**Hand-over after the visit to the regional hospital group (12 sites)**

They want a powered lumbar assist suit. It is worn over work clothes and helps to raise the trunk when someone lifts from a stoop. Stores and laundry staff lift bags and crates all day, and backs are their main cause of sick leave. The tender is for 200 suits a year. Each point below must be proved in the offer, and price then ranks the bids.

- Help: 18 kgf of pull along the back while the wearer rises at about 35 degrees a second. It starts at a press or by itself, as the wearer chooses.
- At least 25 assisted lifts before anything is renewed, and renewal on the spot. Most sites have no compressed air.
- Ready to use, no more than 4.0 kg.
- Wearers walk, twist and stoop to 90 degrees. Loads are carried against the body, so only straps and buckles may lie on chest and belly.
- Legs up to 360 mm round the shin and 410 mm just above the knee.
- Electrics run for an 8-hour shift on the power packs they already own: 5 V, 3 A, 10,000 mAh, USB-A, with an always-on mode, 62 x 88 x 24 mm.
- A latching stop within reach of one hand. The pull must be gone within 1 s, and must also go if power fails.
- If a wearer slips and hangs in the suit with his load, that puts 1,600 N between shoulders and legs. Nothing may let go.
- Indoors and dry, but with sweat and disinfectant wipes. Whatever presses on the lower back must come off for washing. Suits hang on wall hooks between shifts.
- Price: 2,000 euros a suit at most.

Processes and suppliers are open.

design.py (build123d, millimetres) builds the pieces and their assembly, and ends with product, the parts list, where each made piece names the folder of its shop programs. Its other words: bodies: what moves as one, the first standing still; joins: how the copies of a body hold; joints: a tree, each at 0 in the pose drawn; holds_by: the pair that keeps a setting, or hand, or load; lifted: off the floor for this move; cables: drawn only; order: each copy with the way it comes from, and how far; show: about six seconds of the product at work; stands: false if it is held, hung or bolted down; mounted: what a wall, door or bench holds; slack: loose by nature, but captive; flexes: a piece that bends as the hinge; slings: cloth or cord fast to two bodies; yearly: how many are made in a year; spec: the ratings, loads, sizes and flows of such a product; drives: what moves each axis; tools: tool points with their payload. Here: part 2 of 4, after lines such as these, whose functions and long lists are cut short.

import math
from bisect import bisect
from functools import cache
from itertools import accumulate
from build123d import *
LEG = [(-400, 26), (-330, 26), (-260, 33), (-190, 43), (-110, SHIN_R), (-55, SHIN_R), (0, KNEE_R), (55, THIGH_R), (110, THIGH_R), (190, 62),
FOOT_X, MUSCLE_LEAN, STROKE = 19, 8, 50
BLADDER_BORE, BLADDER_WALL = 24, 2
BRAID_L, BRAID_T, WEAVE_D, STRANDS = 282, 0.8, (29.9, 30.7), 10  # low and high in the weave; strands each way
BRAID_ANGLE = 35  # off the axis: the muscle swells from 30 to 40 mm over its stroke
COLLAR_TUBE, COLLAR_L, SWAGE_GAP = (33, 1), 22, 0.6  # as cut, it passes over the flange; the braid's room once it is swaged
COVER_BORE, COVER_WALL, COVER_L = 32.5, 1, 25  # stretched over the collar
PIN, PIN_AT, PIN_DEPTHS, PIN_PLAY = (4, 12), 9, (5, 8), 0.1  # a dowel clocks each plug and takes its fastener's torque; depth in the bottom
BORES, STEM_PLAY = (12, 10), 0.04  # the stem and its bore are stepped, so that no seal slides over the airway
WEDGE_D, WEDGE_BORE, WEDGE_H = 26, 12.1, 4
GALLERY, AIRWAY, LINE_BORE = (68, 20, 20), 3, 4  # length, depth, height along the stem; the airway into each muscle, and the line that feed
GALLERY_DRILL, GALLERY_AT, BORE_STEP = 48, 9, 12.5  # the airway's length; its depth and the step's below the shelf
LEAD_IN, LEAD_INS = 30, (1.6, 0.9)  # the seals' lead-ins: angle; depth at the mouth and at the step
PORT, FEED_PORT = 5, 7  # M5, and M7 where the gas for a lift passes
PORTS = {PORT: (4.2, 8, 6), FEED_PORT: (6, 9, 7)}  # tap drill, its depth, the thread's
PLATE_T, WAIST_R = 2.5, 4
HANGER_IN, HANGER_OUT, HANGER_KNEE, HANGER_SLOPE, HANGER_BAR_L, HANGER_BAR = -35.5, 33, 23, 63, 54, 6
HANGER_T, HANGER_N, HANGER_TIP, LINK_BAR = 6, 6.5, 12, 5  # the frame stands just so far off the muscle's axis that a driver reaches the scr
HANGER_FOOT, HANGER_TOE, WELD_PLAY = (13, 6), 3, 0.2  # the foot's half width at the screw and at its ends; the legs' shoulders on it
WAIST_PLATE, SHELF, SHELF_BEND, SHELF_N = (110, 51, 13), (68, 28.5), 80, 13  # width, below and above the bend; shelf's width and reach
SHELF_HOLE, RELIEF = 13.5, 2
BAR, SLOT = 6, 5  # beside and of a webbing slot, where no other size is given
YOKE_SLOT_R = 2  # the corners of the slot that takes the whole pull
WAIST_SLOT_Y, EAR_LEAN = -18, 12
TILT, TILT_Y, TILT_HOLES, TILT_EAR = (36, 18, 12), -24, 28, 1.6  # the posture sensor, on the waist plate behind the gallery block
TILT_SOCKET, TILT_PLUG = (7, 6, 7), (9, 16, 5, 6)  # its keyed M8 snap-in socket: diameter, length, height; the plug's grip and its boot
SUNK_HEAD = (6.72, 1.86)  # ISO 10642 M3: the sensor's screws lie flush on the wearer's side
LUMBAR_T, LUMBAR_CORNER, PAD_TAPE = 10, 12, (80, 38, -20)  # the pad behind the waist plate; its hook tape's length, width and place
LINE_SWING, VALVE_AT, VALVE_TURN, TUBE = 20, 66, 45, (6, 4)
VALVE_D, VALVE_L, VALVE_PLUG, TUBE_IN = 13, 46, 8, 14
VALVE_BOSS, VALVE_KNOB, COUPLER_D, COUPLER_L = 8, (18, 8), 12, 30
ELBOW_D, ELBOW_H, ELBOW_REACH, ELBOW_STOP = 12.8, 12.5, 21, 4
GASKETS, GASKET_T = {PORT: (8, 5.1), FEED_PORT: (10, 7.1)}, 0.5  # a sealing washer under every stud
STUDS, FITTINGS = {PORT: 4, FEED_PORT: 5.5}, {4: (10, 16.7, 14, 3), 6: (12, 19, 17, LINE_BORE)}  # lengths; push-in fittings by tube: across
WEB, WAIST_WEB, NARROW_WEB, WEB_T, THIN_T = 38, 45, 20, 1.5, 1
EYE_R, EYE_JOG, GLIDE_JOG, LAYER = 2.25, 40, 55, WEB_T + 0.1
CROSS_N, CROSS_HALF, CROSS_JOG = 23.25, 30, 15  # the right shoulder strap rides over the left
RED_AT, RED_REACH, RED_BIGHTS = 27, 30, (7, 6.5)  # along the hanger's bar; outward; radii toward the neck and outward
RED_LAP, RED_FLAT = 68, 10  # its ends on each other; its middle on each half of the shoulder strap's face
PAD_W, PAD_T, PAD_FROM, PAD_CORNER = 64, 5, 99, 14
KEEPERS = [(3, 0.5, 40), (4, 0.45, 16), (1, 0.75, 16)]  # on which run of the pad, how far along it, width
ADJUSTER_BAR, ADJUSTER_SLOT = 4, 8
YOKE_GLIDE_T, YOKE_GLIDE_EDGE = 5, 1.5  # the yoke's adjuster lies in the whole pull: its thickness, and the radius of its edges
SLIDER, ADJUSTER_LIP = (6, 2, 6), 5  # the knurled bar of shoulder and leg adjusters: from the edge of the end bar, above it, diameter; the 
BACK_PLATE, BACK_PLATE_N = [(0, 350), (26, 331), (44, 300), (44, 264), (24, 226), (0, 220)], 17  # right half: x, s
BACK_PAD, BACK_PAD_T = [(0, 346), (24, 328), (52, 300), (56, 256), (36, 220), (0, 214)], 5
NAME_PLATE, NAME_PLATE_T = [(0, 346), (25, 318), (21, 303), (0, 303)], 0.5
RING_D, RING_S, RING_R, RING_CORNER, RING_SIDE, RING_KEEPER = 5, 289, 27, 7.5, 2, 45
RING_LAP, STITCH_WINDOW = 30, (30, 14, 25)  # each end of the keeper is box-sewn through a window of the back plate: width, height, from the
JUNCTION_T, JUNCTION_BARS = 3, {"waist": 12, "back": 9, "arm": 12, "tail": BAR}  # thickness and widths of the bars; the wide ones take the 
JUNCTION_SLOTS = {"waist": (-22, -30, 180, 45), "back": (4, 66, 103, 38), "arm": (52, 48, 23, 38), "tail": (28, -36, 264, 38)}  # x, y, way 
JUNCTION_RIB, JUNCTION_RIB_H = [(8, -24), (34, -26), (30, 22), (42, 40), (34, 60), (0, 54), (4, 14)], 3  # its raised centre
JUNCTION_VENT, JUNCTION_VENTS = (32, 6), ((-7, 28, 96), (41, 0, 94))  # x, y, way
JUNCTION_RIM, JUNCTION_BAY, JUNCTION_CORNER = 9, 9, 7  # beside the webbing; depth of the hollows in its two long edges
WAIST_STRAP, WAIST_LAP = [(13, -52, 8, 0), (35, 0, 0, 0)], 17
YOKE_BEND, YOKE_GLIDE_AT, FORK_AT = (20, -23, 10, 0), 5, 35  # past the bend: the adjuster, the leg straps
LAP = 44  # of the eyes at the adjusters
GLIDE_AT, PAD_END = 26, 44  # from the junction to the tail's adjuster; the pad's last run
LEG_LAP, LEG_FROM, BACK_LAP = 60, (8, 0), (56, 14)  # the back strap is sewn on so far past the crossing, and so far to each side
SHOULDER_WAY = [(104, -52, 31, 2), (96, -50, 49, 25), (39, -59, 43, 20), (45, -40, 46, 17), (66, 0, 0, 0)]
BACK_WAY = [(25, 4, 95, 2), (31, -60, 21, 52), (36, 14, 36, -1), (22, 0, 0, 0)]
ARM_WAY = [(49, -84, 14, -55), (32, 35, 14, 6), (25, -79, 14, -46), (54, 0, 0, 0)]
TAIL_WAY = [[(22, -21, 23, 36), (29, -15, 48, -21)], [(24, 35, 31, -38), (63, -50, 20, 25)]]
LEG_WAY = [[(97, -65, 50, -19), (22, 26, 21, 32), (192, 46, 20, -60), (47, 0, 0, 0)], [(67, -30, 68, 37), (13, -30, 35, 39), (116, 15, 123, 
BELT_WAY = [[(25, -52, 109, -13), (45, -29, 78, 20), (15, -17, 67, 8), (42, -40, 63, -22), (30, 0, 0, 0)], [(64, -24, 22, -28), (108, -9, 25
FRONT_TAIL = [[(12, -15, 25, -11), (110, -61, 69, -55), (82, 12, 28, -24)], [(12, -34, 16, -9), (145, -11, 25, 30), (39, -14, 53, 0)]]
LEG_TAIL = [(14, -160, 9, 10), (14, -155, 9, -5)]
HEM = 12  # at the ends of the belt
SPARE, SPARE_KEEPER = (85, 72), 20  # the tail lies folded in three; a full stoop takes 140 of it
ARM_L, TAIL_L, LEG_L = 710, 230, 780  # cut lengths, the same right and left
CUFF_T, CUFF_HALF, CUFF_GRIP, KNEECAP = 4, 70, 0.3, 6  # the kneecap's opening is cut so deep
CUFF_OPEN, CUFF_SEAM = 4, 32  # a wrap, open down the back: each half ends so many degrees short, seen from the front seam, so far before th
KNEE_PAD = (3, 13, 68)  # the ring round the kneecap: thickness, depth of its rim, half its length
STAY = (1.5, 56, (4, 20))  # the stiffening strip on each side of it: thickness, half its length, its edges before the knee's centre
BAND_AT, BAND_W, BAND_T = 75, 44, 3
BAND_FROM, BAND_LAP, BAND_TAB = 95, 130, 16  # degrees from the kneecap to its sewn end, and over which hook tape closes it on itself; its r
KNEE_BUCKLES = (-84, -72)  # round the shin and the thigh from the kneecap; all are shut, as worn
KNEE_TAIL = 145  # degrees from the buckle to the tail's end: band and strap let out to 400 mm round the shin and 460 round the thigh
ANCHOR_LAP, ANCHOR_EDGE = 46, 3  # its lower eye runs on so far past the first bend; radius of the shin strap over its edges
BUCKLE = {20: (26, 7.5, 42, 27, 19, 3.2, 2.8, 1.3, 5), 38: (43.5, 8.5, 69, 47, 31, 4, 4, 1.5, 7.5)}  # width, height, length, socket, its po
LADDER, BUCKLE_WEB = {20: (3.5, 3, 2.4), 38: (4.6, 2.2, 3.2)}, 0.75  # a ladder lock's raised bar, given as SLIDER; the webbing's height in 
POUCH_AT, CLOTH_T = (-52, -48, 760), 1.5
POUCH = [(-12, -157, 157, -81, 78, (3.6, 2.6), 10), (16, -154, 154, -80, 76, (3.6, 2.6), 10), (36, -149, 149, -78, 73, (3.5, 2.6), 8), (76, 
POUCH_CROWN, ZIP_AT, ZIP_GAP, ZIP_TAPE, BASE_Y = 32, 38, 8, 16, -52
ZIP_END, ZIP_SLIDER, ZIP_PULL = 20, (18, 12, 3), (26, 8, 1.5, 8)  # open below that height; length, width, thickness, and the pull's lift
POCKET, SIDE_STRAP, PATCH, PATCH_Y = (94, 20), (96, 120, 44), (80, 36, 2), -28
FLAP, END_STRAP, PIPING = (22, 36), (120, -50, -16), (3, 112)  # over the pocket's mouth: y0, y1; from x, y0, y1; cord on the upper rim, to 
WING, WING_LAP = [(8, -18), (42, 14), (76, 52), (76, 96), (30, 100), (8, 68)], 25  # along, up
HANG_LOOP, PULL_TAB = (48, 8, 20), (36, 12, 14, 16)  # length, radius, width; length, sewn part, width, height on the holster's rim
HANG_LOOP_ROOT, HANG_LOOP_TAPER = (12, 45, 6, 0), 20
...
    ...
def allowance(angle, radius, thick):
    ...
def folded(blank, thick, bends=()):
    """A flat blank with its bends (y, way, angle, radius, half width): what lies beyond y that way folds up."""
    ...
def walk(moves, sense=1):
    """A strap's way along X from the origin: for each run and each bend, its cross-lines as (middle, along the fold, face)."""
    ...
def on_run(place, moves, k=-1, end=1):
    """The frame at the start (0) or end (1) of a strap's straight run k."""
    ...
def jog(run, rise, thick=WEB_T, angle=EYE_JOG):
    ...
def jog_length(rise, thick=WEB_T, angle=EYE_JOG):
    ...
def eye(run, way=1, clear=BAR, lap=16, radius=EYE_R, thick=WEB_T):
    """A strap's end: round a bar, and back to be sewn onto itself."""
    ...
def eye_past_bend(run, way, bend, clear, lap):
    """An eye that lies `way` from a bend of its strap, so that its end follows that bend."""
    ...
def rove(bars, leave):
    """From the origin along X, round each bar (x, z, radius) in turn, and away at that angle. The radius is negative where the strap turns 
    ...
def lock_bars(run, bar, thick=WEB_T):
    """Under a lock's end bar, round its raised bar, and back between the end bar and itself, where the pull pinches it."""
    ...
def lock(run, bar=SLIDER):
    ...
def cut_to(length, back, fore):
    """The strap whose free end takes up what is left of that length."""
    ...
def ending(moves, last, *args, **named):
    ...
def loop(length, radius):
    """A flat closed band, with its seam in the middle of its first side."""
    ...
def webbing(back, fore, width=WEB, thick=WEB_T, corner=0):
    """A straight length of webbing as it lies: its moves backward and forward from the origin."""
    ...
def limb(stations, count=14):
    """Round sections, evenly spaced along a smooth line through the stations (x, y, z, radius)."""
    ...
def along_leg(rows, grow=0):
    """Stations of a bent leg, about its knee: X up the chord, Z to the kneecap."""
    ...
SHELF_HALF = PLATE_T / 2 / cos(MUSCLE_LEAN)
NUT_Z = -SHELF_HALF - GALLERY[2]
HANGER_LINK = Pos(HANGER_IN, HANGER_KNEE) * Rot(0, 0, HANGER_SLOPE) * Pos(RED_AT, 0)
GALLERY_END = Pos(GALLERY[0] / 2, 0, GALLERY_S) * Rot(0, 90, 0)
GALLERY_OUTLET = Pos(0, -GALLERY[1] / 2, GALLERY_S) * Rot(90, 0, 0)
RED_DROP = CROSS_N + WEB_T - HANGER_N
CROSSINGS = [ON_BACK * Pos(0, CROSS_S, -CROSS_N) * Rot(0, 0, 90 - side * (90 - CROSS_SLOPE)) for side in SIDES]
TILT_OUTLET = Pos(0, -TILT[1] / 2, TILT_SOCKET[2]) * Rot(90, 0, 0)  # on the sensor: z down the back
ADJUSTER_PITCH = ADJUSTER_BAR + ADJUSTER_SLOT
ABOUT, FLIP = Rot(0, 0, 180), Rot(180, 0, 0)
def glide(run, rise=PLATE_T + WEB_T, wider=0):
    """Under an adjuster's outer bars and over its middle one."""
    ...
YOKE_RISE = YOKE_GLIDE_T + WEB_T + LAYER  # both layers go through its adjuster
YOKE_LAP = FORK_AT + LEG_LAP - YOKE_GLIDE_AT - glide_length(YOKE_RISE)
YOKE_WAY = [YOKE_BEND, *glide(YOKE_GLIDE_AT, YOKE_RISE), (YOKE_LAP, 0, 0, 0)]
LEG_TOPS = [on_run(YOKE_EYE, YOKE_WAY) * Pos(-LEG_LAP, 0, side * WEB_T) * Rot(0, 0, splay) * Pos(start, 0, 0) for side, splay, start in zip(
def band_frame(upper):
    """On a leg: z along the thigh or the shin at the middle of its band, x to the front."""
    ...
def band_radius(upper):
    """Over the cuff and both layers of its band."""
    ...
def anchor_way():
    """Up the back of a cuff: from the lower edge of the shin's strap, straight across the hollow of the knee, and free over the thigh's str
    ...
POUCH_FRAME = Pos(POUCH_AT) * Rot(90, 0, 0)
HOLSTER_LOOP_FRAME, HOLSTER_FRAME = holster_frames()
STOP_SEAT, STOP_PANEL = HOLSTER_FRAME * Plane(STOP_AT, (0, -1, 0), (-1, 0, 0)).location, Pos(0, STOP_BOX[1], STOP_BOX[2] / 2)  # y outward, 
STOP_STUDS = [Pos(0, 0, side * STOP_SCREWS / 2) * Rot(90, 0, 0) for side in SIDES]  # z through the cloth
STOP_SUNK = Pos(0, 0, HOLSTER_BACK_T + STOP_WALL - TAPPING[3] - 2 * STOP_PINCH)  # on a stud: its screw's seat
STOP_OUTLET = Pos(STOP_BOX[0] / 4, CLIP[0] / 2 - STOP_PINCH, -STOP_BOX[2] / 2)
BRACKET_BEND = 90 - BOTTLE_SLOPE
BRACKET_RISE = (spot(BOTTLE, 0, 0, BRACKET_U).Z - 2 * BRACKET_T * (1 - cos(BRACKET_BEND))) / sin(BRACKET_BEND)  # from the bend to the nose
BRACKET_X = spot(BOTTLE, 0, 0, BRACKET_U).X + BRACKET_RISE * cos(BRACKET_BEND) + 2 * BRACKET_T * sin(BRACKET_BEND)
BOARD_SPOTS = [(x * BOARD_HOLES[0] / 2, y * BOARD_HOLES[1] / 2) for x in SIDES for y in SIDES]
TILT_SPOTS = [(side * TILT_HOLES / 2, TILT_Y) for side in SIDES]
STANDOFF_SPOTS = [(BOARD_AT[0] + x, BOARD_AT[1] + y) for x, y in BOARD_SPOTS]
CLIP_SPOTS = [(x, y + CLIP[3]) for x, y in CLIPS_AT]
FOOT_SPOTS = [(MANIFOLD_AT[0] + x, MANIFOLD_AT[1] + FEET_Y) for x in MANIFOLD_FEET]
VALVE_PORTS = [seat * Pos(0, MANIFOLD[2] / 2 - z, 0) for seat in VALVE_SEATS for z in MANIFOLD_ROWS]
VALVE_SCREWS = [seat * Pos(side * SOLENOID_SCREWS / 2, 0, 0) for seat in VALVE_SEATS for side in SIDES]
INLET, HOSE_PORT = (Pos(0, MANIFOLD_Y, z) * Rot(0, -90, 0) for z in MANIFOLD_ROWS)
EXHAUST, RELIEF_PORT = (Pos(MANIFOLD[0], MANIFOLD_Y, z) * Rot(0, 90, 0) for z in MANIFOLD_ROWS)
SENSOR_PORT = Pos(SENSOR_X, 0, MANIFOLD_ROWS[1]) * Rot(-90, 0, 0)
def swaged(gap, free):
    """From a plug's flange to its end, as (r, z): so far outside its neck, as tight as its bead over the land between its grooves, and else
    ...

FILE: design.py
def make_braid():
    """Expandable sleeving, its ends as the collars leave them; its crossing strands stand up as diamonds between the covers."""
    around, start, bore = 2 * STRANDS, COLLAR_L + 1, BLADDER_BORE / 2 + BLADDER_WALL
    rows = 2 * round((BRAID_L - 2 * start) * tan(BRAID_ANGLE) * STRANDS / (math.pi * WEAVE_D[1]))
    mesh = lambda i, j: Vector(WEAVE_D[(i + j) % 2] / 2, 0, start + j * (BRAID_L - 2 * start) / rows).rotate(Axis.Z, 360 * (i % around) / around)
    faces = [Face(Wire.make_polygon([mesh(i, j) for i in range(around)])) for j in (0, rows)]
    for i in range(around):
        for j in range(rows):
            a, b, c, d = ([mesh(i, j), mesh(i + 1, j), mesh(i + 1, j + 1), mesh(i, j + 1)] * 2)[(i + j) % 2:][:4]
            faces += [Face(Wire.make_polygon(corners)) for corners in ((a, b, c), (a, c, d))]
    solid = lambda end: turned([(0, 0), *end, *[(r, BRAID_L - z) for r, z in end[::-1]], (0, BRAID_L)])
    with BuildPart() as braid:
        add(Solid(Shell(faces)).fix())
        add(solid([*swaged(BRAID_T, bore + BRAID_T), (bore + BRAID_T - 0.2, start - 0.5)]))
        add(solid([*swaged(0, bore), (bore, start + 0.5)]), mode=Mode.SUBTRACT)
    return braid.part


def make_collar():
    """As swaged: the tube keeps its section."""
    tube, wall = COLLAR_TUBE
    bore = swaged(SWAGE_GAP, tube / 2 - wall)
    return turned(bore + [(math.sqrt(r**2 + wall * (tube - wall)), z) for r, z in bore[::-1]])


def make_collar_cover():
    return sleeve(COVER_BORE + 2 * COVER_WALL, COVER_BORE, COVER_L)


def make_wedge_ring():
    """Seats a leaning muscle square on the shelf. The stem centres it, and the dowel passes through its thick side into a notch of the shelf."""
    with BuildPart() as ring:
        Cylinder(WEDGE_D / 2, 2 * WEDGE_H)
        Cylinder(WEDGE_BORE / 2, 2 * WEDGE_H, mode=Mode.SUBTRACT)
        drilled(Pos(-PIN_AT, 0, WEDGE_H), PIN[0] + PIN_PLAY, 2 * WEDGE_H)
        split(bisect_by=Plane(Rot(0, -MUSCLE_LEAN, 0)))
    return ring.part


def on_stems(z):
    """In the gallery block: a frame on each stem, so far along it from the middle of the shelf."""
    return [Pos(side * FOOT_X, 0, 0) * Rot(0, side * MUSCLE_LEAN, 0) * Pos(0, 0, z) for side in SIDES]


def gallery_outline():
    half, seat = GALLERY[0] / 2, on_stems(NUT_Z)[0].position
    return [*[(x, seat.Z - (abs(x) - seat.X) * sin(MUSCLE_LEAN) / cos(MUSCLE_LEAN)) for x in (-half, 0, half)], (half, -PLATE_T / 2), (-half, -PLATE_T / 2)]


def port(place, thread, depth=0):
    """A tapped port, as a row of a list of holes."""
    drill, deep, tapped = PORTS[thread]
    return place, drill, max(depth, deep), thread, tapped


GALLERY_HOLES = [port(GALLERY_END, PORT, GALLERY_DRILL), port(GALLERY_OUTLET, FEED_PORT, GALLERY[1] / 2 + 1)]


def make_gallery_block():
    """Clamped under the shelf by both stems; one airway joins their cross holes to the outlet."""
    (upper, lower), (mouth, step), past = [d / 2 for d in BORES], LEAD_INS, -GALLERY[2] - 2
    bore = [(0, 2), (upper + (mouth + 2) * tan(LEAD_IN), 2), (upper, -mouth), (upper, -BORE_STEP), (lower + step * tan(LEAD_IN), -BORE_STEP), (lower, -BORE_STEP - step), (lower, past), (0, past)]
    with BuildPart() as block:
        with BuildSketch(Plane.XZ):
            Polygon(*gallery_outline(), align=None)
        extrude(amount=GALLERY[1] / 2, both=True)
        with Locations(*on_stems(-SHELF_HALF)):
            add(turned(bore), mode=Mode.SUBTRACT)
        for hole in GALLERY_HOLES:
            drilled(*hole)
    return block.part


# ---- Hangers, plates and links

def hanger_blank():
    """Two legs that stand in notches of the foot, and between them a slotted link for the red loop."""
    knee_at, half = Vector(HANGER_IN, HANGER_KNEE), HANGER_BAR / 2
    tip = knee_at + Vector(HANGER_BAR_L, 0).rotate(Axis.Z, HANGER_SLOPE)
    with BuildSketch() as frame:  # along the middle of its bars
        Polygon((HANGER_IN, -20), (HANGER_OUT, -20), (HANGER_OUT, half), tip + Vector(HANGER_TIP, 0).rotate(Axis.Z, HANGER_SLOPE - 90), tip, knee_at, align=None)
    with BuildSketch() as blank:
        offset(frame.sketch, half)
        offset(frame.sketch, -half, mode=Mode.SUBTRACT)
        with Locations((0, -HANGER_T)):
            Rectangle(200, 40, align=(Align.CENTER, Align.MAX), mode=Mode.SUBTRACT)
        for x, way in ((HANGER_IN, 1), (HANGER_OUT, -1)):
            Polygon(*[(x, 0), (x + way * (half + HANGER_TOE), 0), (x + way * (half + HANGER_TOE), half), (x, 3 * half)][::way], align=None)
        with Locations(HANGER_LINK):
            RectangleRounded(WAIST_WEB + 2 + 2 * HANGER_BAR, SLOT + 2 * LINK_BAR, LINK_BAR)
            RectangleRounded(WAIST_WEB + 2, SLOT, 2, mode=Mode.SUBTRACT)
    return blank.sketch


def make_hanger():
    with BuildPart() as hanger:
        extrude(hanger_blank(), amount=HANGER_T / 2, both=True)
    return hanger.part


def foot_blank():
    (wide, narrow), ends = HANGER_FOOT, (HANGER_IN - HANGER_BAR / 2, HANGER_OUT + HANGER_BAR / 2)
    with BuildSketch() as blank:
        Polygon((ends[0], HANGER_N + narrow), (ends[0], HANGER_N - narrow), (-wide, -wide), (wide, -wide), (ends[1], HANGER_N - narrow), (ends[1], HANGER_N + narrow), (wide, wide), (-wide, wide), align=None)
        fillet(blank.vertices(), 2)
        with Locations((HANGER_IN, HANGER_N), (HANGER_OUT, HANGER_N)):
            Rectangle(HANGER_BAR + WELD_PLAY, HANGER_T + WELD_PLAY, mode=Mode.SUBTRACT)
        Circle(6.6 / 2, mode=Mode.SUBTRACT)
    return blank.sketch


def make_hanger_foot():
    with BuildPart() as foot:
        extrude(foot_blank(), amount=HANGER_T / 2, both=True)
        drilled(Pos(PIN_AT, 0, HANGER_T / 2), PIN[0] + PIN_PLAY, HANGER_T)
    return foot.part


def web_slot(width, corner=1):
    """A slot for webbing, behind the bar that the webbing goes round."""
    return Pos(-SLOT / 2, 0) * RectangleRounded(SLOT, width + 2, corner, mode=Mode.PRIVATE)


WAIST_BENDS = [(0, 1, SHELF_BEND, WAIST_R, SHELF[0] / 2 + RELIEF / 2)]


def waist_edge(y):
    return WAIST_PLATE[0] / 2 + 0.5 - (y - WAIST_SLOT_Y) * tan(EAR_LEAN)


def waist_blank():
    width, below, above = WAIST_PLATE
    bent = allowance(SHELF_BEND, WAIST_R, PLATE_T)
    with BuildSketch() as half:
        Polygon((0, -below), (waist_edge(-below), -below), (waist_edge(above), above), (SHELF[0] / 2 + RELIEF, above), (SHELF[0] / 2 + RELIEF, -1), (SHELF[0] / 2, -1),
                (SHELF[0] / 2, bent + SHELF[1]), (0, bent + SHELF[1]), align=None)
        fillet([v for v in half.vertices() if v.X > SHELF[0] / 2 + RELIEF + 1 or (v.X > 1 and v.Y > above + 1)], 5)
        with Locations(((SHELF[0] + RELIEF) / 2, -RELIEF / 2)):
            Circle(RELIEF / 2, mode=Mode.SUBTRACT)
        add(Pos(width / 2 - BAR, WAIST_SLOT_Y) * Rot(0, 0, EAR_LEAN) * web_slot(WAIST_WEB), mode=Mode.SUBTRACT)
        with Locations((FOOT_X, bent + SHELF_N)):
            Circle(SHELF_HOLE / 2, mode=Mode.SUBTRACT)
            SlotCenterPoint((-PIN_AT / 2, 0), (-PIN_AT - 0.8, 0), PIN[0] + 2 * PIN_PLAY, mode=Mode.SUBTRACT)
    with BuildSketch() as blank:
        add(half.sketch)
        mirror(about=Plane.YZ)
        add(Pos(0, BAR - below) * Rot(0, 0, -90) * web_slot(WEB, YOKE_SLOT_R), mode=Mode.SUBTRACT)
    return blank.sketch


def make_waist_plate():
    with BuildPart() as plate:
        add(folded(waist_blank(), PLATE_T, WAIST_BENDS))
        with Locations(*[Pos(at) * FLIP for at in TILT_SPOTS]):
            CounterSinkHole(3.4 / 2, SUNK_HEAD[0] / 2, PLATE_T, 90)
    return plate.part


def make_lumbar_pad():
    """Lies within the waist plate's outline, over its bars and their webbing; its smooth face rides up the back with the stroke."""
    _, below, above = WAIST_PLATE
    return folded(shield([(waist_edge(y), y) for y in (above, -below)], LUMBAR_CORNER), LUMBAR_T)


def make_pad_tape():
    with BuildPart() as tape:
        Box(*PAD_TAPE[:2], WEB_T, align=DOWN)
    return tape.part


def make_back_plate():
    with BuildPart() as plate:
        with BuildSketch():
            add(shield(BACK_PLATE, 5))
            for way in (90, -90):
                add(Pos(0, RING_S) * Rot(0, 0, way) * Pos(-2, 0) * web_slot(RING_KEEPER), mode=Mode.SUBTRACT)
            with Locations(*[(0, RING_S + side * STITCH_WINDOW[2]) for side in SIDES]):
                RectangleRounded(*STITCH_WINDOW[:2], 3, mode=Mode.SUBTRACT)
        extrude(amount=PLATE_T)
    return plate.part


def make_name_plate():
    return folded(shield([(x, s) for x, s in NAME_PLATE if x or s > NAME_PLATE[-1][1]], 2), NAME_PLATE_T)


def make_back_pad():
    return folded(shield(BACK_PAD, 12), BACK_PAD_T)


def make_d_ring():
    bar = (RING_R - RING_CORNER, 90, RING_CORNER, 0)
    spans = [[at for at, _, _ in lines] for lines in walk([bar, (RING_SIDE, 180, RING_R, 0), (RING_SIDE, 90, RING_CORNER, 0), (bar[0], 0, 0, 0)])]
    with BuildPart() as ring:
        with BuildLine() as path:
            for points in spans:
                Line(*points) if len(points) == 2 else ThreePointArc(points[0], points[len(points) // 2], points[-1])
        with BuildSketch(Plane.YZ):
            Circle(RING_D / 2)
        sweep(path=path.wire())
    return ring.part


def adjuster_blank():
    with BuildSketch() as blank:
        RectangleRounded(2 * ADJUSTER_PITCH + ADJUSTER_BAR, WEB + 2 + 2 * ADJUSTER_BAR, ADJUSTER_BAR)
        with GridLocations(ADJUSTER_PITCH, 0, 2, 1):
            RectangleRounded(ADJUSTER_SLOT, WEB + 2, 1, mode=Mode.SUBTRACT)
    return blank.sketch


def make_adjuster():
    with BuildPart() as frame:
        extrude(adjuster_blank(), amount=PLATE_T)
    return frame.part


def make_yoke_adjuster():
    with BuildPart() as frame:
        extrude(adjuster_blank(), amount=YOKE_GLIDE_T)
        fillet(frame.edges().filter_by(Axis.Z, reverse=True), YOKE_GLIDE_EDGE)
    return frame.part


LOCK_EDGE = ADJUSTER_PITCH - ADJUSTER_BAR / 2 + WEB_T  # along an adjuster: the centre of its end bar's round edge


def knurl(d):
    """The section of a ribbed bar that bites into webbing."""
    return Face(Wire.make_polygon([Vector(d / 2 + 0.2 * (-1) ** n, 0).rotate(Axis.Z, 18 * n) for n in range(20)]))


def make_sliding_adjuster():
    (across, up, d), window = SLIDER, 2 * ADJUSTER_SLOT + ADJUSTER_BAR
    with BuildPart() as frame:
        with BuildSketch():
            RectangleRounded(window + 2 * ADJUSTER_BAR, WEB + 2 + 2 * ADJUSTER_BAR, ADJUSTER_BAR - 1)
            with Locations((ADJUSTER_BAR / 2, 0)):
                Rectangle(window + ADJUSTER_BAR, WEB + 2, mode=Mode.SUBTRACT)
        extrude(amount=PLATE_T)
        with BuildSketch(Plane.XZ):
            with Locations(((window + ADJUSTER_BAR) / 2, ADJUSTER_LIP / 2)):
                RectangleRounded(ADJUSTER_BAR, ADJUSTER_LIP, WEB_T)
            with Locations((LOCK_EDGE - across, WEB_T + up)):
                add(knurl(d))
        extrude(amount=WEB / 2 + ADJUSTER_BAR - 1, both=True)
    return frame.part


def make_junction(k):
    """Gathers the back, underarm and waist straps and the hip tail at the ribs."""
    slots = [(Pos(x, y) * Rot(0, 0, way), width, JUNCTION_BARS[name]) for name, (x, y, way, width) in sorted(JUNCTION_SLOTS.items(), key=lambda slot: slot[1][2])]
    corners = [spot(place, bar, side * (width / 2 + JUNCTION_RIM), 0) for place, width, bar in slots for side in (-1, 1)]
    heel = corners[5] + Vector(2 * JUNCTION_BARS["waist"] + SLOT, 0)  # behind the waist slot's lower end
    with BuildPart() as junction:
        with BuildSketch() as outline:
            with BuildLine():
                Polyline(*corners[:4])
                SagittaArc(corners[3], corners[4], JUNCTION_BAY)
                Polyline(*corners[4:6], heel, *corners[6:])
                SagittaArc(corners[7], corners[0], JUNCTION_BAY)
            make_face()
            fillet(outline.vertices(), JUNCTION_CORNER)
            for place, width, _ in slots:
                add(place * web_slot(width, 2), mode=Mode.SUBTRACT)
            with Locations(*[Pos(x, y) * Rot(0, 0, way) for x, y, way in JUNCTION_VENTS]):
                SlotOverall(*JUNCTION_VENT, mode=Mode.SUBTRACT)
        extrude(amount=JUNCTION_T + WEB_T)
        with BuildSketch(Plane.XY.offset(JUNCTION_T)):  # beds in which the webbing lies flush
            for place, width, bar in slots:
                add(place * Pos(bar - SLOT / 2, 0) * Rectangle(2 * bar, width + 2, mode=Mode.PRIVATE))
        extrude(amount=WEB_T, mode=Mode.SUBTRACT)
        with BuildSketch(Plane.XY.offset(JUNCTION_T + WEB_T)) as centre:
            Polygon(*JUNCTION_RIB, align=None)
            fillet(centre.vertices(), JUNCTION_CORNER)
        extrude(amount=JUNCTION_RIB_H, taper=35)
        if k:
            mirror(about=Plane.XZ, mode=Mode.REPLACE)
    return junction.part


def make_link_tube():
    return sleeve(*TUBE, VALVE_AT - VALVE_L / 2 + TUBE_IN - ELBOW_STOP)


# ---- Control unit

MANIFOLD_HOLES = [  # place, drill, depth, thread, its depth
    port(INLET, FEED_PORT), port(HOSE_PORT, FEED_PORT), port(EXHAUST, PORT), port(SENSOR_PORT, PORT), port(RELIEF_PORT, PORT, MANIFOLD[0] / 2 + 0.5),
    (INLET, PORTS[PORT][0], VALVES_X[0] + 2), (HOSE_PORT, PORTS[PORT][0], MANIFOLD[0] / 2 + 0.5), (EXHAUST, SOLENOID_PORT, MANIFOLD[0] - VALVES_X[1] + 2), (SENSOR_PORT, SOLENOID_PORT, -MANIFOLD_Y),
    *[(place, SOLENOID_PORT, -MANIFOLD_Y) for place in VALVE_PORTS],
    *[(place, 2.5, M3_DRILL, 3, M3_TAP) for place in VALVE_SCREWS + [Pos(x, FEET_Y, 0) * Rot(180, 0, 0) for x in MANIFOLD_FEET]],
]


def make_manifold():
    """The inlet reaches the fill valve and the vent valve reaches the exhaust; the upper row is the muscles' gallery."""
    with BuildPart() as block:
        Box(*MANIFOLD, align=(Align.MIN, Align.MAX, Align.MIN))
        for hole in MANIFOLD_HOLES + [(place, *PORT_SEAT) for place in VALVE_PORTS]:
            drilled(*hole)
    return block.part


TRAY_BENDS = [(TRAY[2] + TRAY_T, -1, 90, TRAY_T, 200)]
STRAP_SLOTS = [(BATTERY_X + side * (BATTERY[0] + WEB_T) / 2, TRAY[2] + BATTERY[1] / 2 + 2) for side in SIDES]


def tray_blank():
    x0, x1, y0, y1 = TRAY
    y0 += TRAY_T - allowance(90, TRAY_T, TRAY_T) - TRAY_LIP
    with BuildSketch() as blank:
        with Locations(((x0 + x1) / 2, (y0 + y1) / 2)):
            RectangleRounded(x1 - x0, y1 - y0, 8)
        with Locations(*STANDOFF_SPOTS):
            Circle(STANDOFF_D / 2, mode=Mode.SUBTRACT)
        with Locations(*CLIP_SPOTS):
            Circle(CLIP_STANDOFF_D / 2, mode=Mode.SUBTRACT)
        with Locations(*FOOT_SPOTS):
            Circle(3.4 / 2, mode=Mode.SUBTRACT)
        with Locations(*STRAP_SLOTS):
            RectangleRounded(SLOT + 1, BATTERY_STRAP + 2, 1, mode=Mode.SUBTRACT)
    return blank.sketch


def make_tray():
    return folded(tray_blank(), TRAY_T, TRAY_BENDS)


def make_tray_pad():
    x0, x1, y0, y1 = TRAY
    with BuildPart() as pad:
        with BuildSketch():
            with Locations(((x0 + x1) / 2, (y0 + y1) / 2)):
                RectangleRounded(x1 - x0, y1 - y0, 8)
            with Locations(*FOOT_SPOTS):
                Circle(4, mode=Mode.SUBTRACT)
            with Locations((BATTERY_X, STRAP_SLOTS[0][1])):
                RectangleRounded(BATTERY[0] + 8, BATTERY_STRAP + 4, 2, mode=Mode.SUBTRACT)
        extrude(amount=TRAY_PAD)
    return pad.part


def board_plate(length):
    with BuildSketch() as plate:
        RectangleRounded(BOARD[0], length, BOARD_CORNER)
        with Locations(*BOARD_SPOTS):
            Circle(3.2 / 2, mode=Mode.SUBTRACT)
    return plate.sketch


def make_board():
    return folded(board_plate(BOARD[1]), BOARD[2])


LID_BENDS = [(side * (BOARD[1] / 2 + 0.5), side, -90, LID_T, 50) for side in SIDES]


def lid_blank():
    with BuildSketch() as blank:
        add(board_plate(BOARD[1] + 1 + 2 * (allowance(90, LID_T, LID_T) + LID_SKIRT)))
        for (x0, x1), (y0, y1) in LID_WINDOWS:
            with Locations(((x0 + x1) / 2, (y0 + y1) / 2)):
                RectangleRounded(x1 - x0, y1 - y0, 3, mode=Mode.SUBTRACT)
    return blank.sketch


def make_lid():
    return folded(lid_blank(), LID_T, LID_BENDS)


BRACKET_BENDS = [(0, 1, BRACKET_BEND, BRACKET_T, 50)]


def bracket_blank():
    width, foot, past = BRACKET
    nose = allowance(BRACKET_BEND, BRACKET_T, BRACKET_T) + BRACKET_RISE
    with BuildSketch() as blank:
        with Locations((0, (nose + past - foot) / 2)):
            RectangleRounded(width, nose + past + foot, 6)
        with Locations((0, nose)):
            Circle(NOSE[0] / 2 + 0.25, mode=Mode.SUBTRACT)
        with Locations(*[(side * BRACKET_BOLTS[1] / 2, BRACKET_X - BRACKET_BOLTS[0]) for side in SIDES]):
            Circle(3.4 / 2, mode=Mode.SUBTRACT)
    return blank.sketch


def make_bracket():
    return folded(bracket_blank(), BRACKET_T, BRACKET_BENDS)


def stop_outline(wall):
    half, axis = STOP_BOX[0] / 2 - wall, STOP_BOX[1]
    with BuildSketch() as outline:
        with Locations((0, axis)):
            Circle(half)
            Rectangle(2 * half, axis, align=(Align.CENTER, Align.MAX))
    return outline.sketch

def make_stop_housing():
    """Open toward the cloth. The guard is as high as the stop's head, and its two gaps let fingers turn it free."""
    (guard, gap, sill), long = STOP_GUARD, STOP_BOX[2]
    with BuildPart() as housing:
        extrude(stop_outline(0), amount=long / 2, both=True)
        with Locations(STOP_PANEL * Pos(0, 0, -STOP_WALL)):
            Cylinder(guard / 2, STOP_WALL + STOP_RISE, align=UP)
        extrude(stop_outline(STOP_WALL), amount=long / 2 - STOP_WALL, both=True, mode=Mode.SUBTRACT)
        drilled(STOP_PANEL * FLIP, guard - 2 * STOP_WALL, STOP_RISE)
        drilled(STOP_PANEL, STOP_THREAD[0] + 0.3, STOP_WALL)
        with BuildSketch(Plane.YZ):
            with Locations((STOP_BOX[1], long / 2 + sill + STOP_RISE)):
                RectangleRounded(gap, 2 * STOP_RISE, gap / 3)
        extrude(amount=guard, both=True, mode=Mode.SUBTRACT)
        with Locations(*STOP_STUDS):
            Box(STOP_BOSS[0], STOP_BOSS[0], STOP_BOSS[1], align=DOWN)
        for stud in STOP_STUDS:
            drilled(stud, 2.3, STOP_BOSS[1])
        with Locations(STOP_OUTLET):  # the lead's notch
            Box(CLIP[0], CLIP[0] - STOP_PINCH, 3 * STOP_WALL, mode=Mode.SUBTRACT)
    return housing.part


def make_stop_cover():
    """Behind the cloth; its two studs pass through it to the housing, and the screws lie sunk in them."""
    wide, _, long = STOP_BOX
    with BuildPart() as cover:
        with BuildSketch(Plane.XZ.offset(HOLSTER_BACK_T - STOP_PINCH)):
            RectangleRounded(wide, long, STOP_WALL)
        extrude(amount=STOP_WALL)
        fillet(cover.edges().group_by(Axis.Y)[0], STOP_WALL / 2)
        with Locations(*STOP_STUDS):
            Cylinder(STOP_BOSS[0] / 2, HOLSTER_BACK_T, align=UP)
        for stud in STOP_STUDS:
            drilled(stud * STOP_SUNK, TAPPING[0] + 0.4, HOLSTER_BACK_T)
            drilled(stud * STOP_SUNK * FLIP, TAPPING[2] + 0.5, HOLSTER_BACK_T)
    return cover.part


# ---- Harness. Each strap is (moves backward, moves forward, width, thickness)

def shoulder_strap(k):
    (run, *fold), *rest = handed(SHOULDER_WAY, SIDES[k])
    hump, taken = ([], 0) if k else (jog(CROSS_HALF, -WEB_T, angle=CROSS_JOG), CROSS_HALF + jog_length(WEB_T, angle=CROSS_JOG))
    return hump + [(sum(BACK_LAP) - taken, 0, 0, 0)], hump + ending([(run - taken, *fold), *rest], eye, lap=LAP), WEB, WEB_T


def pad_way(k):
    under = (WEB_T + PAD_T) / 2
    moves = [(run, angle, radius - under, skew) for run, angle, radius, skew in handed(SHOULDER_WAY, SIDES[k])[:-1]]
    return [(moves[0][0] - PAD_FROM, *moves[0][1:]), *moves[1:], (PAD_END, 0, 0, 0)]


def pad_frame(k):
    return CROSSINGS[k] * Pos(PAD_FROM, 0, -(WEB_T + PAD_T) / 2)


def keeper_frame(k, keeper):
    return on_run(pad_frame(k), pad_way(k), *KEEPERS[keeper][:2]) * Pos(0, 0, -(PAD_T + THIN_T) / 2) * Rot(0, 0, 90)


def yoke_strap():
    """Through the waist plate, both layers through the adjuster, and sewn with the leg straps in one box."""
    wider, clear = WEB_T * tan(GLIDE_JOG / 2), 5.5
    back = eye_past_bend(0, YOKE_BEND[0], YOKE_BEND, BAR, 0)[:-1] + glide(YOKE_GLIDE_AT, -YOKE_RISE, wider) + jog(clear, -WEB_T)
    return back + [(YOKE_LAP - wider - clear - jog_length(WEB_T), 0, 0, 0)], YOKE_WAY, WEB, WEB_T


def waist_strap():
    """A closed loop through the waist plate and a junction, its ends bar-tacked over each other."""
    bend, (last, *_) = WAIST_STRAP
    over = [(last, 180, EYE_R, 0), *jog(JUNCTION_BARS["waist"], 2 * (EYE_R - LAYER), angle=20), (WAIST_LAP, 0, 0, 0)]
    return eye_past_bend(0, bend[0], bend, BAR, WAIST_LAP), [bend, *over], WAIST_WEB, WEB_T


def back_strap(k):
    *moves, (last, *_) = handed(BACK_WAY, SIDES[k])
    return [(BACK_LAP[1], 0, 0, 0)], moves + eye_past_bend(last, last, moves[-1], JUNCTION_BARS["back"], 12), WEB, WEB_T


def leg_strap(k):
    return cut_to(LEG_L, [], ending(LEG_WAY[k], lock) + [LEG_TAIL[k], (SPARE[0], 180, EYE_R, 0), (SPARE[1], -180, EYE_R, 0)])


SPARE_R = 2 * EYE_R + (WEB_T + THIN_T) / 2


def spare_frame(k):
    return on_run(LEG_TOPS[k], leg_strap(k)[1], -2, 0.5) * Pos(0, 0, -SPARE_R) * Rot(0, 0, 90)


def red_loop():
    """Its middle is folded round the shoulder strap. Both legs go up through the hanger's slot, over its bars and back underneath, where they lap; one box stitch takes all five layers."""
    edge, top, (neck, outer) = EYE_R - WEB_T / 2 - 0.3, RED_DROP + HANGER_T / 2, RED_BIGHTS
    rise, flat = SLOT / 2 + edge, 2 * WEB_T + EYE_R
    leg = [(WEB / 2, EYE_R, EYE_R), (rise + RED_FLAT, flat, -EYE_R), (rise, flat, -EYE_R), (rise, top - edge, -EYE_R), (SLOT / 2 + LINK_BAR - edge, top - edge, -EYE_R)]
    window, under = (leg[-1][0] + 2 * EYE_R + 0.5, top - HANGER_T - edge / 2, EYE_R), WEB / 2 + RED_REACH - outer
    fore = rove([*leg, (WEB / 2, neck - LAYER, -neck - LAYER)], 180)
    back = rove([*leg, window, (RED_REACH - outer, outer - LAYER, -outer), (-WEB / 2, neck - LAYER, -neck)], 180 + fore[-1][1])
    return back + [(RED_LAP - under + neck * math.radians(back[-1][1]), 0, 0, 0)], fore + [(under, 0, 0, 0)], WAIST_WEB, WEB_T


def anchor_strap():
    """Its lower eye goes round the shin's strap and is sewn to the shin's band, so that the whole pull bears below the knee."""
    moves = anchor_way()[1]
    return eye_past_bend(0, moves[0][0], moves[0], NARROW_WEB + 1, ANCHOR_LAP), ending(moves, eye, lap=LAP), WEB, WEB_T


def knee_band(upper):
    """Once round the cuff and on over itself, to a round tab."""
    radius, bend = band_radius(upper) - 1.5 * BAND_T, 2 * BAND_T
    over = radius + BAND_T + 0.1
    step = Vector(0, math.hypot(over - bend, BAND_T + 0.1)).rotate(Axis.Z, 5)  # it climbs onto its own end
    spiral = rove([(1, -radius, -radius), (1 + step.X, step.Y - radius, -bend), (1, -radius, -over)], -BAND_LAP)
    return [], spiral + [(BAND_T, -6, 2 * bend, 0), (BAND_TAB, 0, 0, 0)], BAND_W, BAND_T, BAND_TAB - 1


def knee_strap(upper):
    """Sewn round the socket's bar, and drawn tight through the plug's ladder lock; its tail lies back along it. The shin's goes through the anchor strap's eye."""
    _, high, whole, socket, _, _, bar, *_ = BUCKLE[NARROW_WEB]
    radius, wrap, reach = band_radius(upper) + THIN_T / 2, high / 2 - BUCKLE_WEB, socket - bar / 2 - 1
    behind, flat = KNEE_BUCKLES[upper], radius - BAND_T + WEB_T - ANCHOR_EDGE
    edges = [Vector(side * WEB / 2, flat).rotate(Axis.Z, behind) for side in (-1, 1)]
    over_anchor = [] if upper else [*[(at.X, at.Y - radius, -ANCHOR_EDGE) for at in edges], (1, -radius, -radius)]
    sewn = rove([(1, -radius, -radius), *over_anchor], 2 * math.degrees(math.atan(reach / (radius + wrap))) - 180) + eye(reach, clear=2, lap=16, radius=wrap, thick=THIN_T)
    ladder = [(-x, -2 * radius - z, r) for x, z, r in lock_bars(socket + bar - whole - THIN_T, LADDER[NARROW_WEB], THIN_T)]
    return rove([(1, -radius, -radius), *ladder, (1, -radius, radius + THIN_T + 0.1)], KNEE_TAIL) + [(2, 0, 0, 0)], sewn, NARROW_WEB, THIN_T


def belt(k):
    """Through a ladder lock of the buckle, with a hem at the end of its tail."""
    return [(BELT_LAP, 0, 0, 0)], ending(BELT_WAY[k], lock, LADDER[WEB]) + ending(handed(BELT_TAILS[k], SIDES[k]), eye, way=-1, clear=WEB_T, lap=HEM), WEB, WEB_T


def battery_strap():
    """Passes under the tray, and closes on the battery with hook tape."""
    radius = BATTERY_R + WEB_T / 2
    wide, high = BATTERY[0] + WEB_T, BATTERY[2] + TRAY_T + WEB_T
    return *([(wide / 2 - EYE_R, 90, EYE_R, 0), (high + over - EYE_R - radius, 90, radius, 0), ((wide + BATTERY_LAP) / 2 - radius, 0, 0, 0)] for over in (0, LAYER)), BATTERY_STRAP, WEB_T


def ring_keeper():
    """Over the ring's bar and down both sides of the back plate's bridge; its ends turn outward, and are sewn to the crossing of the shoulder straps."""
    radius, side = (RING_D + WEB_T) / 2, PLATE_T + (RING_D + WEB_T) / 2 - EYE_R
    return [], [(RING_LAP, 90, EYE_R, 0), (side, -180, radius, 0), (side, 90, EYE_R, 0), (RING_LAP, 0, 0, 0)], RING_KEEPER, WEB_T


def pull_tab():
    long, sewn, width, _ = PULL_TAB
    return [], eye(long, clear=long - sewn - jog_length(2 * EYE_R - LAYER), lap=sewn), width, WEB_T


def hang_loop():
    """Stands out from the belt, and is sewn back on itself."""
    (length, radius, width), taper, bend = HANG_LOOP, HANG_LOOP_TAPER, HANG_LOOP_ROOT[2]
    back = (radius * (1 + cos(taper)) - bend * (1 - cos(taper)) - LAYER) / sin(taper)
    return [], [HANG_LOOP_ROOT, (length, 180 + taper, radius, 0), (back, -taper, bend, 0), (5, 0, 0, 0)], width, WEB_T


def closed(length, radius, width, thick=WEB_T):
    return [], loop(length, radius), width, thick


STRAPS = {
    "red_loop": red_loop(),
    "waist_strap": waist_strap(),
    "yoke_strap": yoke_strap(),
    "anchor_strap": anchor_strap(),
    "ring_keeper": ring_keeper(),
    "wide_keeper": closed(PAD_W - 3, (PAD_T + WEB_T + THIN_T) / 2, KEEPERS[0][2], THIN_T),
    "narrow_keeper": closed(PAD_W - 3, (PAD_T + WEB_T + THIN_T) / 2, KEEPERS[1][2], THIN_T),
    "tail_keeper": closed(WEB, SPARE_R, SPARE_KEEPER, THIN_T),
    "hang_loop": hang_loop(),
    "pull_tab": pull_tab(),
    "holster_loop": closed(HOLSTER_LOOP[0], EYE_R, HOLSTER_LOOP[1]),
    "battery_strap": battery_strap(),
}
for k, hand in enumerate(("right", "left")):
    STRAPS[f"{hand}_shoulder_strap"] = shoulder_strap(k)
    STRAPS[f"{hand}_shoulder_pad"] = [], pad_way(k), PAD_W, PAD_T, PAD_CORNER
    STRAPS[f"{hand}_back_strap"] = back_strap(k)
    STRAPS[f"{hand}_underarm_strap"] = cut_to(ARM_L, eye(0, clear=JUNCTION_BARS["arm"], lap=13), handed(ending(ARM_WAY, lock), SIDES[k]) + FRONT_TAIL[k])
    STRAPS[f"{hand}_hip_tail"] = cut_to(TAIL_L, eye(0, lap=8), glide(GLIDE_AT) + TAIL_WAY[k])
    STRAPS[f"{hand}_leg_strap"] = leg_strap(k)
    STRAPS[f"{hand}_belt"] = belt(k)
for upper, name in enumerate(("shin", "thigh")):
    STRAPS[f"{name}_band"] = knee_band(upper)
    STRAPS[f"{name}_strap"] = knee_strap(upper)


def make_strap(name):
    return webbing(*STRAPS[name])


def on_band(upper, turn, radius):
    """On a leg: x round a band, z outward, so far from the kneecap."""
    return band_frame(upper) * Rot(0, 0, turn) * Pos(radius, 0, 0) * Rot(0, 90, 0) * Rot(0, 0, 90)


# ---- Knee cuffs

@cache
def knee_form(grow):
    with BuildPart() as form:
        loft(limb(along_leg(LEG, grow), 26))
        add(room((-2 * CUFF_HALF, 2 * CUFF_HALF)), mode=Mode.INTERSECT)
    return form.part


def cuff_frame(side):
    return Pos(0, 0, CUFF_SEAM) * Rot(side * CUFF_OPEN, 0, 0) * Pos(0, 0, -CUFF_SEAM)


def cuff_form(side, grow):
    return cuff_frame(side).inverse() * knee_form(grow)


@cache
def kneecap_z():
    return round(knee_form(CUFF_T - CUFF_GRIP).bounding_box().max.Z - KNEECAP)


def make_cuff_half(side):
    """Stretch fabric shaped to a bent knee, open over the kneecap and down the back."""
    with BuildPart() as half:
        add(cuff_form(side, CUFF_T - CUFF_GRIP))
        add(room((-CUFF_HALF, CUFF_HALF), (0, side * 100), (-200, kneecap_z())), mode=Mode.INTERSECT)
        add(cuff_form(side, -CUFF_GRIP), mode=Mode.SUBTRACT)
    return half.part


def make_kneecap_pad():
    thick, deep, half = KNEE_PAD
    with BuildPart() as pad:
        add(knee_form(CUFF_T - CUFF_GRIP + thick))
        add(room((-half, half), z=(kneecap_z() + KNEECAP - deep, kneecap_z() + thick / 2)), mode=Mode.INTERSECT)
        add(knee_form(CUFF_T - CUFF_GRIP), mode=Mode.SUBTRACT)
    return pad.part


def make_stay(side):
    thick, half, edges = STAY
    with BuildPart() as stay:
        add(knee_form(CUFF_T - CUFF_GRIP + thick))
        add(room((-half, half), (0, side * 100), edges), mode=Mode.INTERSECT)
        add(knee_form(CUFF_T - CUFF_GRIP), mode=Mode.SUBTRACT)
    return stay.part


# ---- Pouch and holster

@cache
def pouch_form(layer):
    """The pouch's shape under so many layers of cloth; 0 is its inside. Full corners grow more than the sides."""
    return body(POUCH, wall=(0.9, 0, -0.95)[layer] * CLOTH_T, end=(POUCH_CROWN, "dome"), draft=0, at=Plane((0, 0, 0), x_dir=(0, 0, 1), z_dir=(0, 1, 0)))


CLOTHS = {  # layer, and the x, y and z that it covers
    "pouch_gusset": (0, (-200, 200), (-100, 100), (0, ZIP_AT - ZIP_GAP / 2)),
    "pouch_front": (0, (-200, 200), (-100, 100), (ZIP_AT + ZIP_GAP / 2, 100)),
    "pouch_base": (1, (-200, 200), (-100, BASE_Y), (0, 100)),
    "pouch_pocket": (1, (-POCKET[0], POCKET[0]), (BASE_Y, POCKET[1]), (ZIP_AT + ZIP_TAPE / 2, 100)),
    "right_side_strap": (1, SIDE_STRAP[:2], (BASE_Y, SIDE_STRAP[2]), (ZIP_AT + ZIP_TAPE / 2, 100)),
    "left_side_strap": (1, (-SIDE_STRAP[1], -SIDE_STRAP[0]), (BASE_Y, SIDE_STRAP[2]), (ZIP_AT + ZIP_TAPE / 2, 100)),
    "pocket_flap": (1, (-POCKET[0], POCKET[0]), FLAP, (ZIP_AT + ZIP_TAPE / 2, 100)),
    "end_strap": (1, (END_STRAP[0], 200), END_STRAP[1:], (0, ZIP_AT - ZIP_TAPE / 2)),
}


def cloth(layer, *span):
    with BuildPart() as panel:
        add(pouch_form(layer + 1))
        add(room(*span), mode=Mode.INTERSECT)
        add(pouch_form(layer), mode=Mode.SUBTRACT)
    return panel.part


def make_cloth(name):
    return cloth(*CLOTHS[name])


def make_zip():
    """Drawn back from the left end, where the hoses leave."""
    with BuildPart() as zipper:
        add(cloth(1, (-200, 200), (BASE_Y, 100), (ZIP_AT - ZIP_TAPE / 2, ZIP_AT + ZIP_TAPE / 2)))
        add(room((-200, 0), (-100, ZIP_END)), mode=Mode.SUBTRACT)
    return zipper.part


def make_zip_slider():
    (long, wide, high), (reach, broad, thick, lift) = ZIP_SLIDER, ZIP_PULL
    with BuildPart() as slider:
        with BuildSketch() as shoe_plate:
            Trapezoid(wide, long, 80)
            fillet(shoe_plate.vertices(), 2)
        extrude(amount=high)
        Box(broad / 3, 2 * long / 3, 2 * high, align=UP)
        with BuildSketch(Plane(Pos(0, 0, high) * Rot(-lift, 0, 0))):
            with Locations((0, broad / 4 - reach / 2)):
                RectangleRounded(broad, reach, broad / 3)
            with Locations((0, broad - reach)):
                Circle(broad / 4, mode=Mode.SUBTRACT)
        extrude(amount=thick)
    return slider.part


def slider_frame():
    at, out = pouch_form(2).find_intersection_points(Axis((-200, ZIP_END + ZIP_SLIDER[0] / 2, ZIP_AT), (1, 0, 0)))[0]
    return POUCH_FRAME * Plane(at, Vector(0, 1, 0).cross(out), out).location * Pos(0, 0, -0.4)


def pouch_rim():
    rim = section(0, *POUCH[0][1:], 0, 0)
    return [(p.Y, p.Z) for p in (rim @ (k / 32) for k in range(32))]


def make_pouch_back():
    points = pouch_rim()
    with BuildPart() as panel:
        with BuildSketch():
            with BuildLine():
                for k in range(0, 32, 2):
                    ThreePointArc(points[k], points[k + 1], points[(k + 2) % 32])
            make_face()
            with Locations(LEAD_HOLE[:2]):
                Circle(LEAD_HOLE[2] / 2, mode=Mode.SUBTRACT)
        extrude(amount=CLOTH_T)
    return panel.part


def make_piping():
    d, reach = PIPING
    with BuildPart() as cord:
        with BuildLine() as rim:
            line = Spline(*sorted((x, y + d / 2 - 0.3) for x, y in pouch_rim() if y > 0 and abs(x) < reach))
        with BuildSketch(Plane(line @ 0, z_dir=line % 0)):
            Circle(d / 2)
        sweep(path=rim.wire())
    return cord.part


def make_patch():
    """A leather lash tab with two slits."""
    wide, high, thick = PATCH
    with BuildPart() as patch:
        with BuildSketch():
            add(shield([(wide / 2 - 12, high / 2), (wide / 2, 0), (wide / 2 - 12, -high / 2)], 4))
            with GridLocations(wide / 3, 0, 2, 1):
                SlotOverall(high - 16, 3, rotation=90, mode=Mode.SUBTRACT)
        extrude(amount=thick)
    return patch.part


def patch_frame():
    at, out = pouch_form(2).find_intersection_points(Axis((0, PATCH_Y, 200), (0, 0, -1)))[0]
    return POUCH_FRAME * Plane(at, (1, 0, 0), (0, out.Y, out.Z)).location * Pos(0, 0, -0.4)


def wing_blank(k):
    points = [(-SIDES[k] * up, along) for along, up in [(-WING_LAP, WING[0][1]), *WING, (-WING_LAP, WING[-1][1])]]
    with BuildSketch() as blank:
        Polygon(*points[::SIDES[k]], align=None)
        fillet([v for v in blank.vertices() if v.Y > WING[0][0] + 1], 8)
    return blank.sketch


def wing_bends(k):
    return [(0, 1, -WING_BENDS[k], WING_R, 200)]


def make_wing(k):
    return folded(wing_blank(k), CLOTH_T, wing_bends(k))


def holster_form(wall=0):
    return body([(x, y0, y1, z0, z1, n, 0) for x, y0, y1, z0, z1, n, _ in HOLSTER], wall=wall, side=1, draft=0)


def make_holster_shell():
    """Open at both ends: the knob is set from above, the cartridge changed from below."""
    with BuildPart() as shell:
        add(holster_form())
        add(holster_form(CLOTH_T), mode=Mode.SUBTRACT)
    return shell.part


def tab_frame():
    at, out = holster_form().find_intersection_points(Axis((HOLSTER[-1][0] - PULL_TAB[1], 100, PULL_TAB[3]), (0, -1, 0)))[0]
    return HOLSTER_FRAME * Plane(at, Vector(1, 0, 0) - out * out.X, out).location * Pos(0, 0, WEB_T / 2 - 0.2)


def make_holster_back():
    with BuildPart() as panel:
        with BuildSketch() as outline:
            Polygon(*[(row[0], row[1] - 2) for row in HOLSTER[::len(HOLSTER) - 1]], *[(row[0], row[2] + 2) for row in HOLSTER[::1 - len(HOLSTER)]], align=None)
            fillet(outline.vertices(), 2)
            with Locations(STOP_AT):
                with Locations((0, STOP_BOX[0] / 2)):
                    RectangleRounded(STOP_BOX[2] + 2 * STOP_EAR, 2 * (STOP_BOX[0] + STOP_EAR), 2 * STOP_EAR)
                with GridLocations(STOP_SCREWS, 0, 2, 1):
                    Circle(STOP_BOSS[0] / 2, mode=Mode.SUBTRACT)
            with Locations(*[(BRACKET_BOLTS[0], side * BRACKET_BOLTS[1] / 2) for side in SIDES]):
                Circle(SPACER_D / 2, mode=Mode.SUBTRACT)
        extrude(amount=-HOLSTER_BACK_T)
    return panel.part


# ---- Bought parts

def hexagon(across, height, bore=0):
    with BuildPart() as piece:
        with BuildSketch():
            RegularPolygon(across / 2, 6, major_radius=False)
            if bore:
                Circle(bore / 2, mode=Mode.SUBTRACT)
        extrude(amount=height)
    return piece.part


def make_screw(d, length, head, high, key, button=True):
    crown = [(head / 2, 0.15 * high), (0.44 * head, 0.45 * high), (0.22 * head + key / 6, high)] if button else [(head / 2, high)]
    with BuildPart() as screw:
        add(turned([(0, -length), (0.4 * d, -length), (d / 2, 0.1 * d - length), (d / 2, 0), *([(head / 2, 0), *crown] if high else []), (0, high)]))
        add(Pos(0, 0, high - 0.4 * d) * hexagon(key, d), mode=Mode.SUBTRACT)
    return screw.part


def make_sunk_screw(d, length, key):
    head, high = SUNK_HEAD
    with BuildPart() as screw:
        add(turned([(0, -length), (0.4 * d, -length), (d / 2, 0.1 * d - length), (d / 2, -high), (head / 2, 0), (0, 0)]))
        add(Pos(0, 0, -0.4 * d) * hexagon(key, d), mode=Mode.SUBTRACT)
    return screw.part


def make_tapping_screw():
    d, length, head, high = TAPPING
    with BuildPart() as screw:
        add(turned([(0, -length), (0.1 * d, -length), (d / 2, 0.8 * d - length), (d / 2, 0), (head / 2, 0), (head / 2, 0.6 * high), (head / 3, high), (0, high)]))
        with PolarLocations(0, 2, angular_range=180), Locations((0, 0, high)):
            Box(d, 0.7, high, mode=Mode.SUBTRACT)
    return screw.part


def make_lock_nut(d, across, high, whole):
    with BuildPart() as nut:
        add(hexagon(across, high, d))
        add(sleeve(0.93 * across, d, whole))
    return nut.part


def make_clip():
    cable, wide, band, screw, end = CLIP
    with BuildPart() as clip:
        with BuildSketch(Plane.XZ):
            with Locations((0, cable / 2 + band)):
                Circle(cable / 2 + band)
            Rectangle(end, 2 * band, align=(Align.MIN, Align.MIN))
            with Locations((0, cable / 2 + band)):
                Circle(cable / 2, mode=Mode.SUBTRACT)
        extrude(amount=wide / 2, both=True)
        fillet(clip.edges().filter_by(Axis.Z).group_by(Axis.X)[-1], 0.4 * wide)
        drilled(Pos(screw, 0, 2 * band), 4.4, 2 * band)
    return clip.part


def make_o_ring(bore, cord):
    with BuildPart() as ring:
        Torus((bore + cord) / 2, cord / 2)
    return ring.part


def make_pillar():
    with BuildPart() as pillar:
        add(hexagon(5.5, PILLAR))
        Cylinder(1.5, 6, align=DOWN)
        drilled(Pos(0, 0, PILLAR), 3, 6)
    return pillar.part


def studded(profile, across=0, high=0, bore=0, stud=PORT):
    """A fitting on a threaded stud, with a hexagon at its foot."""
    with BuildPart() as fitting:
        add(turned([(0, -STUDS[stud]), (stud / 2, -STUDS[stud]), (stud / 2, 0), *profile]))
        if across:
            add(hexagon(across, high))
        if bore:
            Cylinder(bore / 2, 80, mode=Mode.SUBTRACT)
    return fitting.part


def make_fitting(tube):
    across, high, insert, bore = FITTINGS[tube]
    r = across / 2 - 0.1
    with BuildPart() as fitting:
        add(studded([(r, 0), (r, high - 2.5), (tube / 2 + 1, high - 2.5), (tube / 2 + 1, high - 1.4), (tube / 2 + 2, high - 1.4), (tube / 2 + 2, high), (0, high)], across, 4, bore, FEED_PORT))
        drilled(Pos(0, 0, high), tube, insert)
    return fitting.part


def make_elbow():
    r, tube = ELBOW_D / 2, TUBE[0] / 2
    outlet = Pos(0, 0, ELBOW_H) * Rot(0, 90, 0)
    with BuildPart() as elbow:
        add(studded([(4, 0), (4, 4), (r, 4), (r, ELBOW_H), (0, ELBOW_H)], 10, 4, stud=FEED_PORT))
        with Locations(outlet):
            Sphere(r)
            add(turned([(0, 0), (r, 0), (r, ELBOW_REACH - 2.5), (tube + 1, ELBOW_REACH - 2.5), (tube + 1, ELBOW_REACH - 1.4), (tube + 2, ELBOW_REACH - 1.4), (tube + 2, ELBOW_REACH), (0, ELBOW_REACH)]))
        drilled(Pos(0, 0, ELBOW_H + LINE_BORE / 2 + 0.5), LINE_BORE, 2 * ELBOW_H)
        drilled(outlet * Pos(0, 0, ELBOW_REACH), LINE_BORE + 0.5, ELBOW_REACH)
        drilled(outlet * Pos(0, 0, ELBOW_REACH), TUBE[0], ELBOW_REACH - ELBOW_STOP)
    return elbow.part


SPINDLE = Rot(90, 0, 0)  # in the hand valve: z up its spindle


def make_valve_body():
    r, half, tube = VALVE_D / 2, VALVE_L / 2, TUBE[0] / 2
    end = [(r, half - 3), (tube + 1, half - 3), (tube + 1, half - 1.5), (tube + 2.5, half - 1.5), (tube + 2.5, half), (0, half)]
    with BuildPart() as valve:
        add(turned([(x, -z) for x, z in end[::-1]] + end))
        with Locations(SPINDLE):
            Cylinder(r + 1, 2 * VALVE_BOSS)
        drilled(SPINDLE * Pos(0, 0, VALVE_BOSS), VALVE_PLUG + 0.06, VALVE_BOSS + 5)
        Cylinder(LINE_BORE / 2, VALVE_L, mode=Mode.SUBTRACT)
        for turn in (0, 180):
            drilled(Rot(turn, 0, 0) * Pos(0, 0, half), TUBE[0], TUBE_IN)
    return valve.part


def make_valve_knob():
    with BuildPart() as knob:
        add(turned([(0, -5), (VALVE_PLUG / 2, -5), (VALVE_PLUG / 2, VALVE_BOSS + 0.2), (VALVE_KNOB[0] / 2, VALVE_BOSS + 0.2), (VALVE_KNOB[0] / 2, VALVE_BOSS + 4), (0, VALVE_BOSS + 4)]))
        with BuildSketch(Plane.XY.offset(VALVE_BOSS + 4)):
            SlotOverall(VALVE_KNOB[0] + 4, 6, rotation=90)
        extrude(amount=VALVE_KNOB[1], taper=5)
        with Locations(Rot(90, 0, 0)):
            Cylinder(LINE_BORE / 2, VALVE_PLUG + 1, mode=Mode.SUBTRACT)
    return knob.part


def make_coupler():
    r, stem = COUPLER_D / 2, TUBE[0] / 2
    return turned([(LINE_BORE / 2, -TUBE_IN), (stem, -TUBE_IN), (stem, 2), (r - 1, 2), (r - 1, 8), (r + 1, 8), (r + 1, 18), (r - 1, 19), (r - 1, COUPLER_L - 3), (stem + 2, COUPLER_L - 3), (stem + 2, COUPLER_L),
                   (stem, COUPLER_L), (stem, COUPLER_L - 8), (LINE_BORE / 2, COUPLER_L - 8)])


def make_solenoid_valve():
    wide, long, high = SOLENOID
    with BuildPart() as valve:
        Box(wide, long, high, align=UP)
        fillet(valve.edges().filter_by(Axis.Z), 2)
        with Locations((0, 0, high)):  # where its two leads leave
            Box(5, 10, 3, align=UP)
        with GridLocations(SOLENOID_SCREWS, 0, 2, 1):
            Cylinder(3.2 / 2, high, align=UP, mode=Mode.SUBTRACT)
        with GridLocations(0, MANIFOLD_ROWS[1] - MANIFOLD_ROWS[0], 1, 2):
            Cylinder(SOLENOID_PORT / 2, 4, align=UP, mode=Mode.SUBTRACT)
    return valve.part


def make_pressure_sensor():
    return studded([(5.9, 0), (5.9, SENSOR_L - 3), (3, SENSOR_L), (0, SENSOR_L)], 12, 5)


def make_gasket(stud):
    return sleeve(*GASKETS[stud], GASKET_T)


def make_relief_valve():
    return studded([(4.9, 0), (4.9, 15), (4, 15), (4, 19), (0, 19)], 10, 6)


def make_silencer():
    return studded([(3.9, 0), (3.9, 4), (2.5, 14), (0, 14)], 8, 4)

def make_tilt_sensor():
    with BuildPart() as sensor:
        Box(*TILT[:2], TILT_EAR, align=UP)
        Box(TILT_HOLES - 10, TILT[1], TILT[2], align=UP)
        with GridLocations(TILT_HOLES, 0, 2, 1):
            Cylinder(3.2 / 2, 4, mode=Mode.SUBTRACT)
        with Locations(TILT_OUTLET):
            add(tilt_socket(0))
    return sensor.part


def tilt_socket(less):
    """A spigot with a flat for its key."""
    d, long, _ = TILT_SOCKET
    with BuildPart() as spigot:
        Cylinder((d - less) / 2, long, align=UP)
        add(room(y=(d / 2 - 0.5, d)), mode=Mode.SUBTRACT)
    return spigot.part
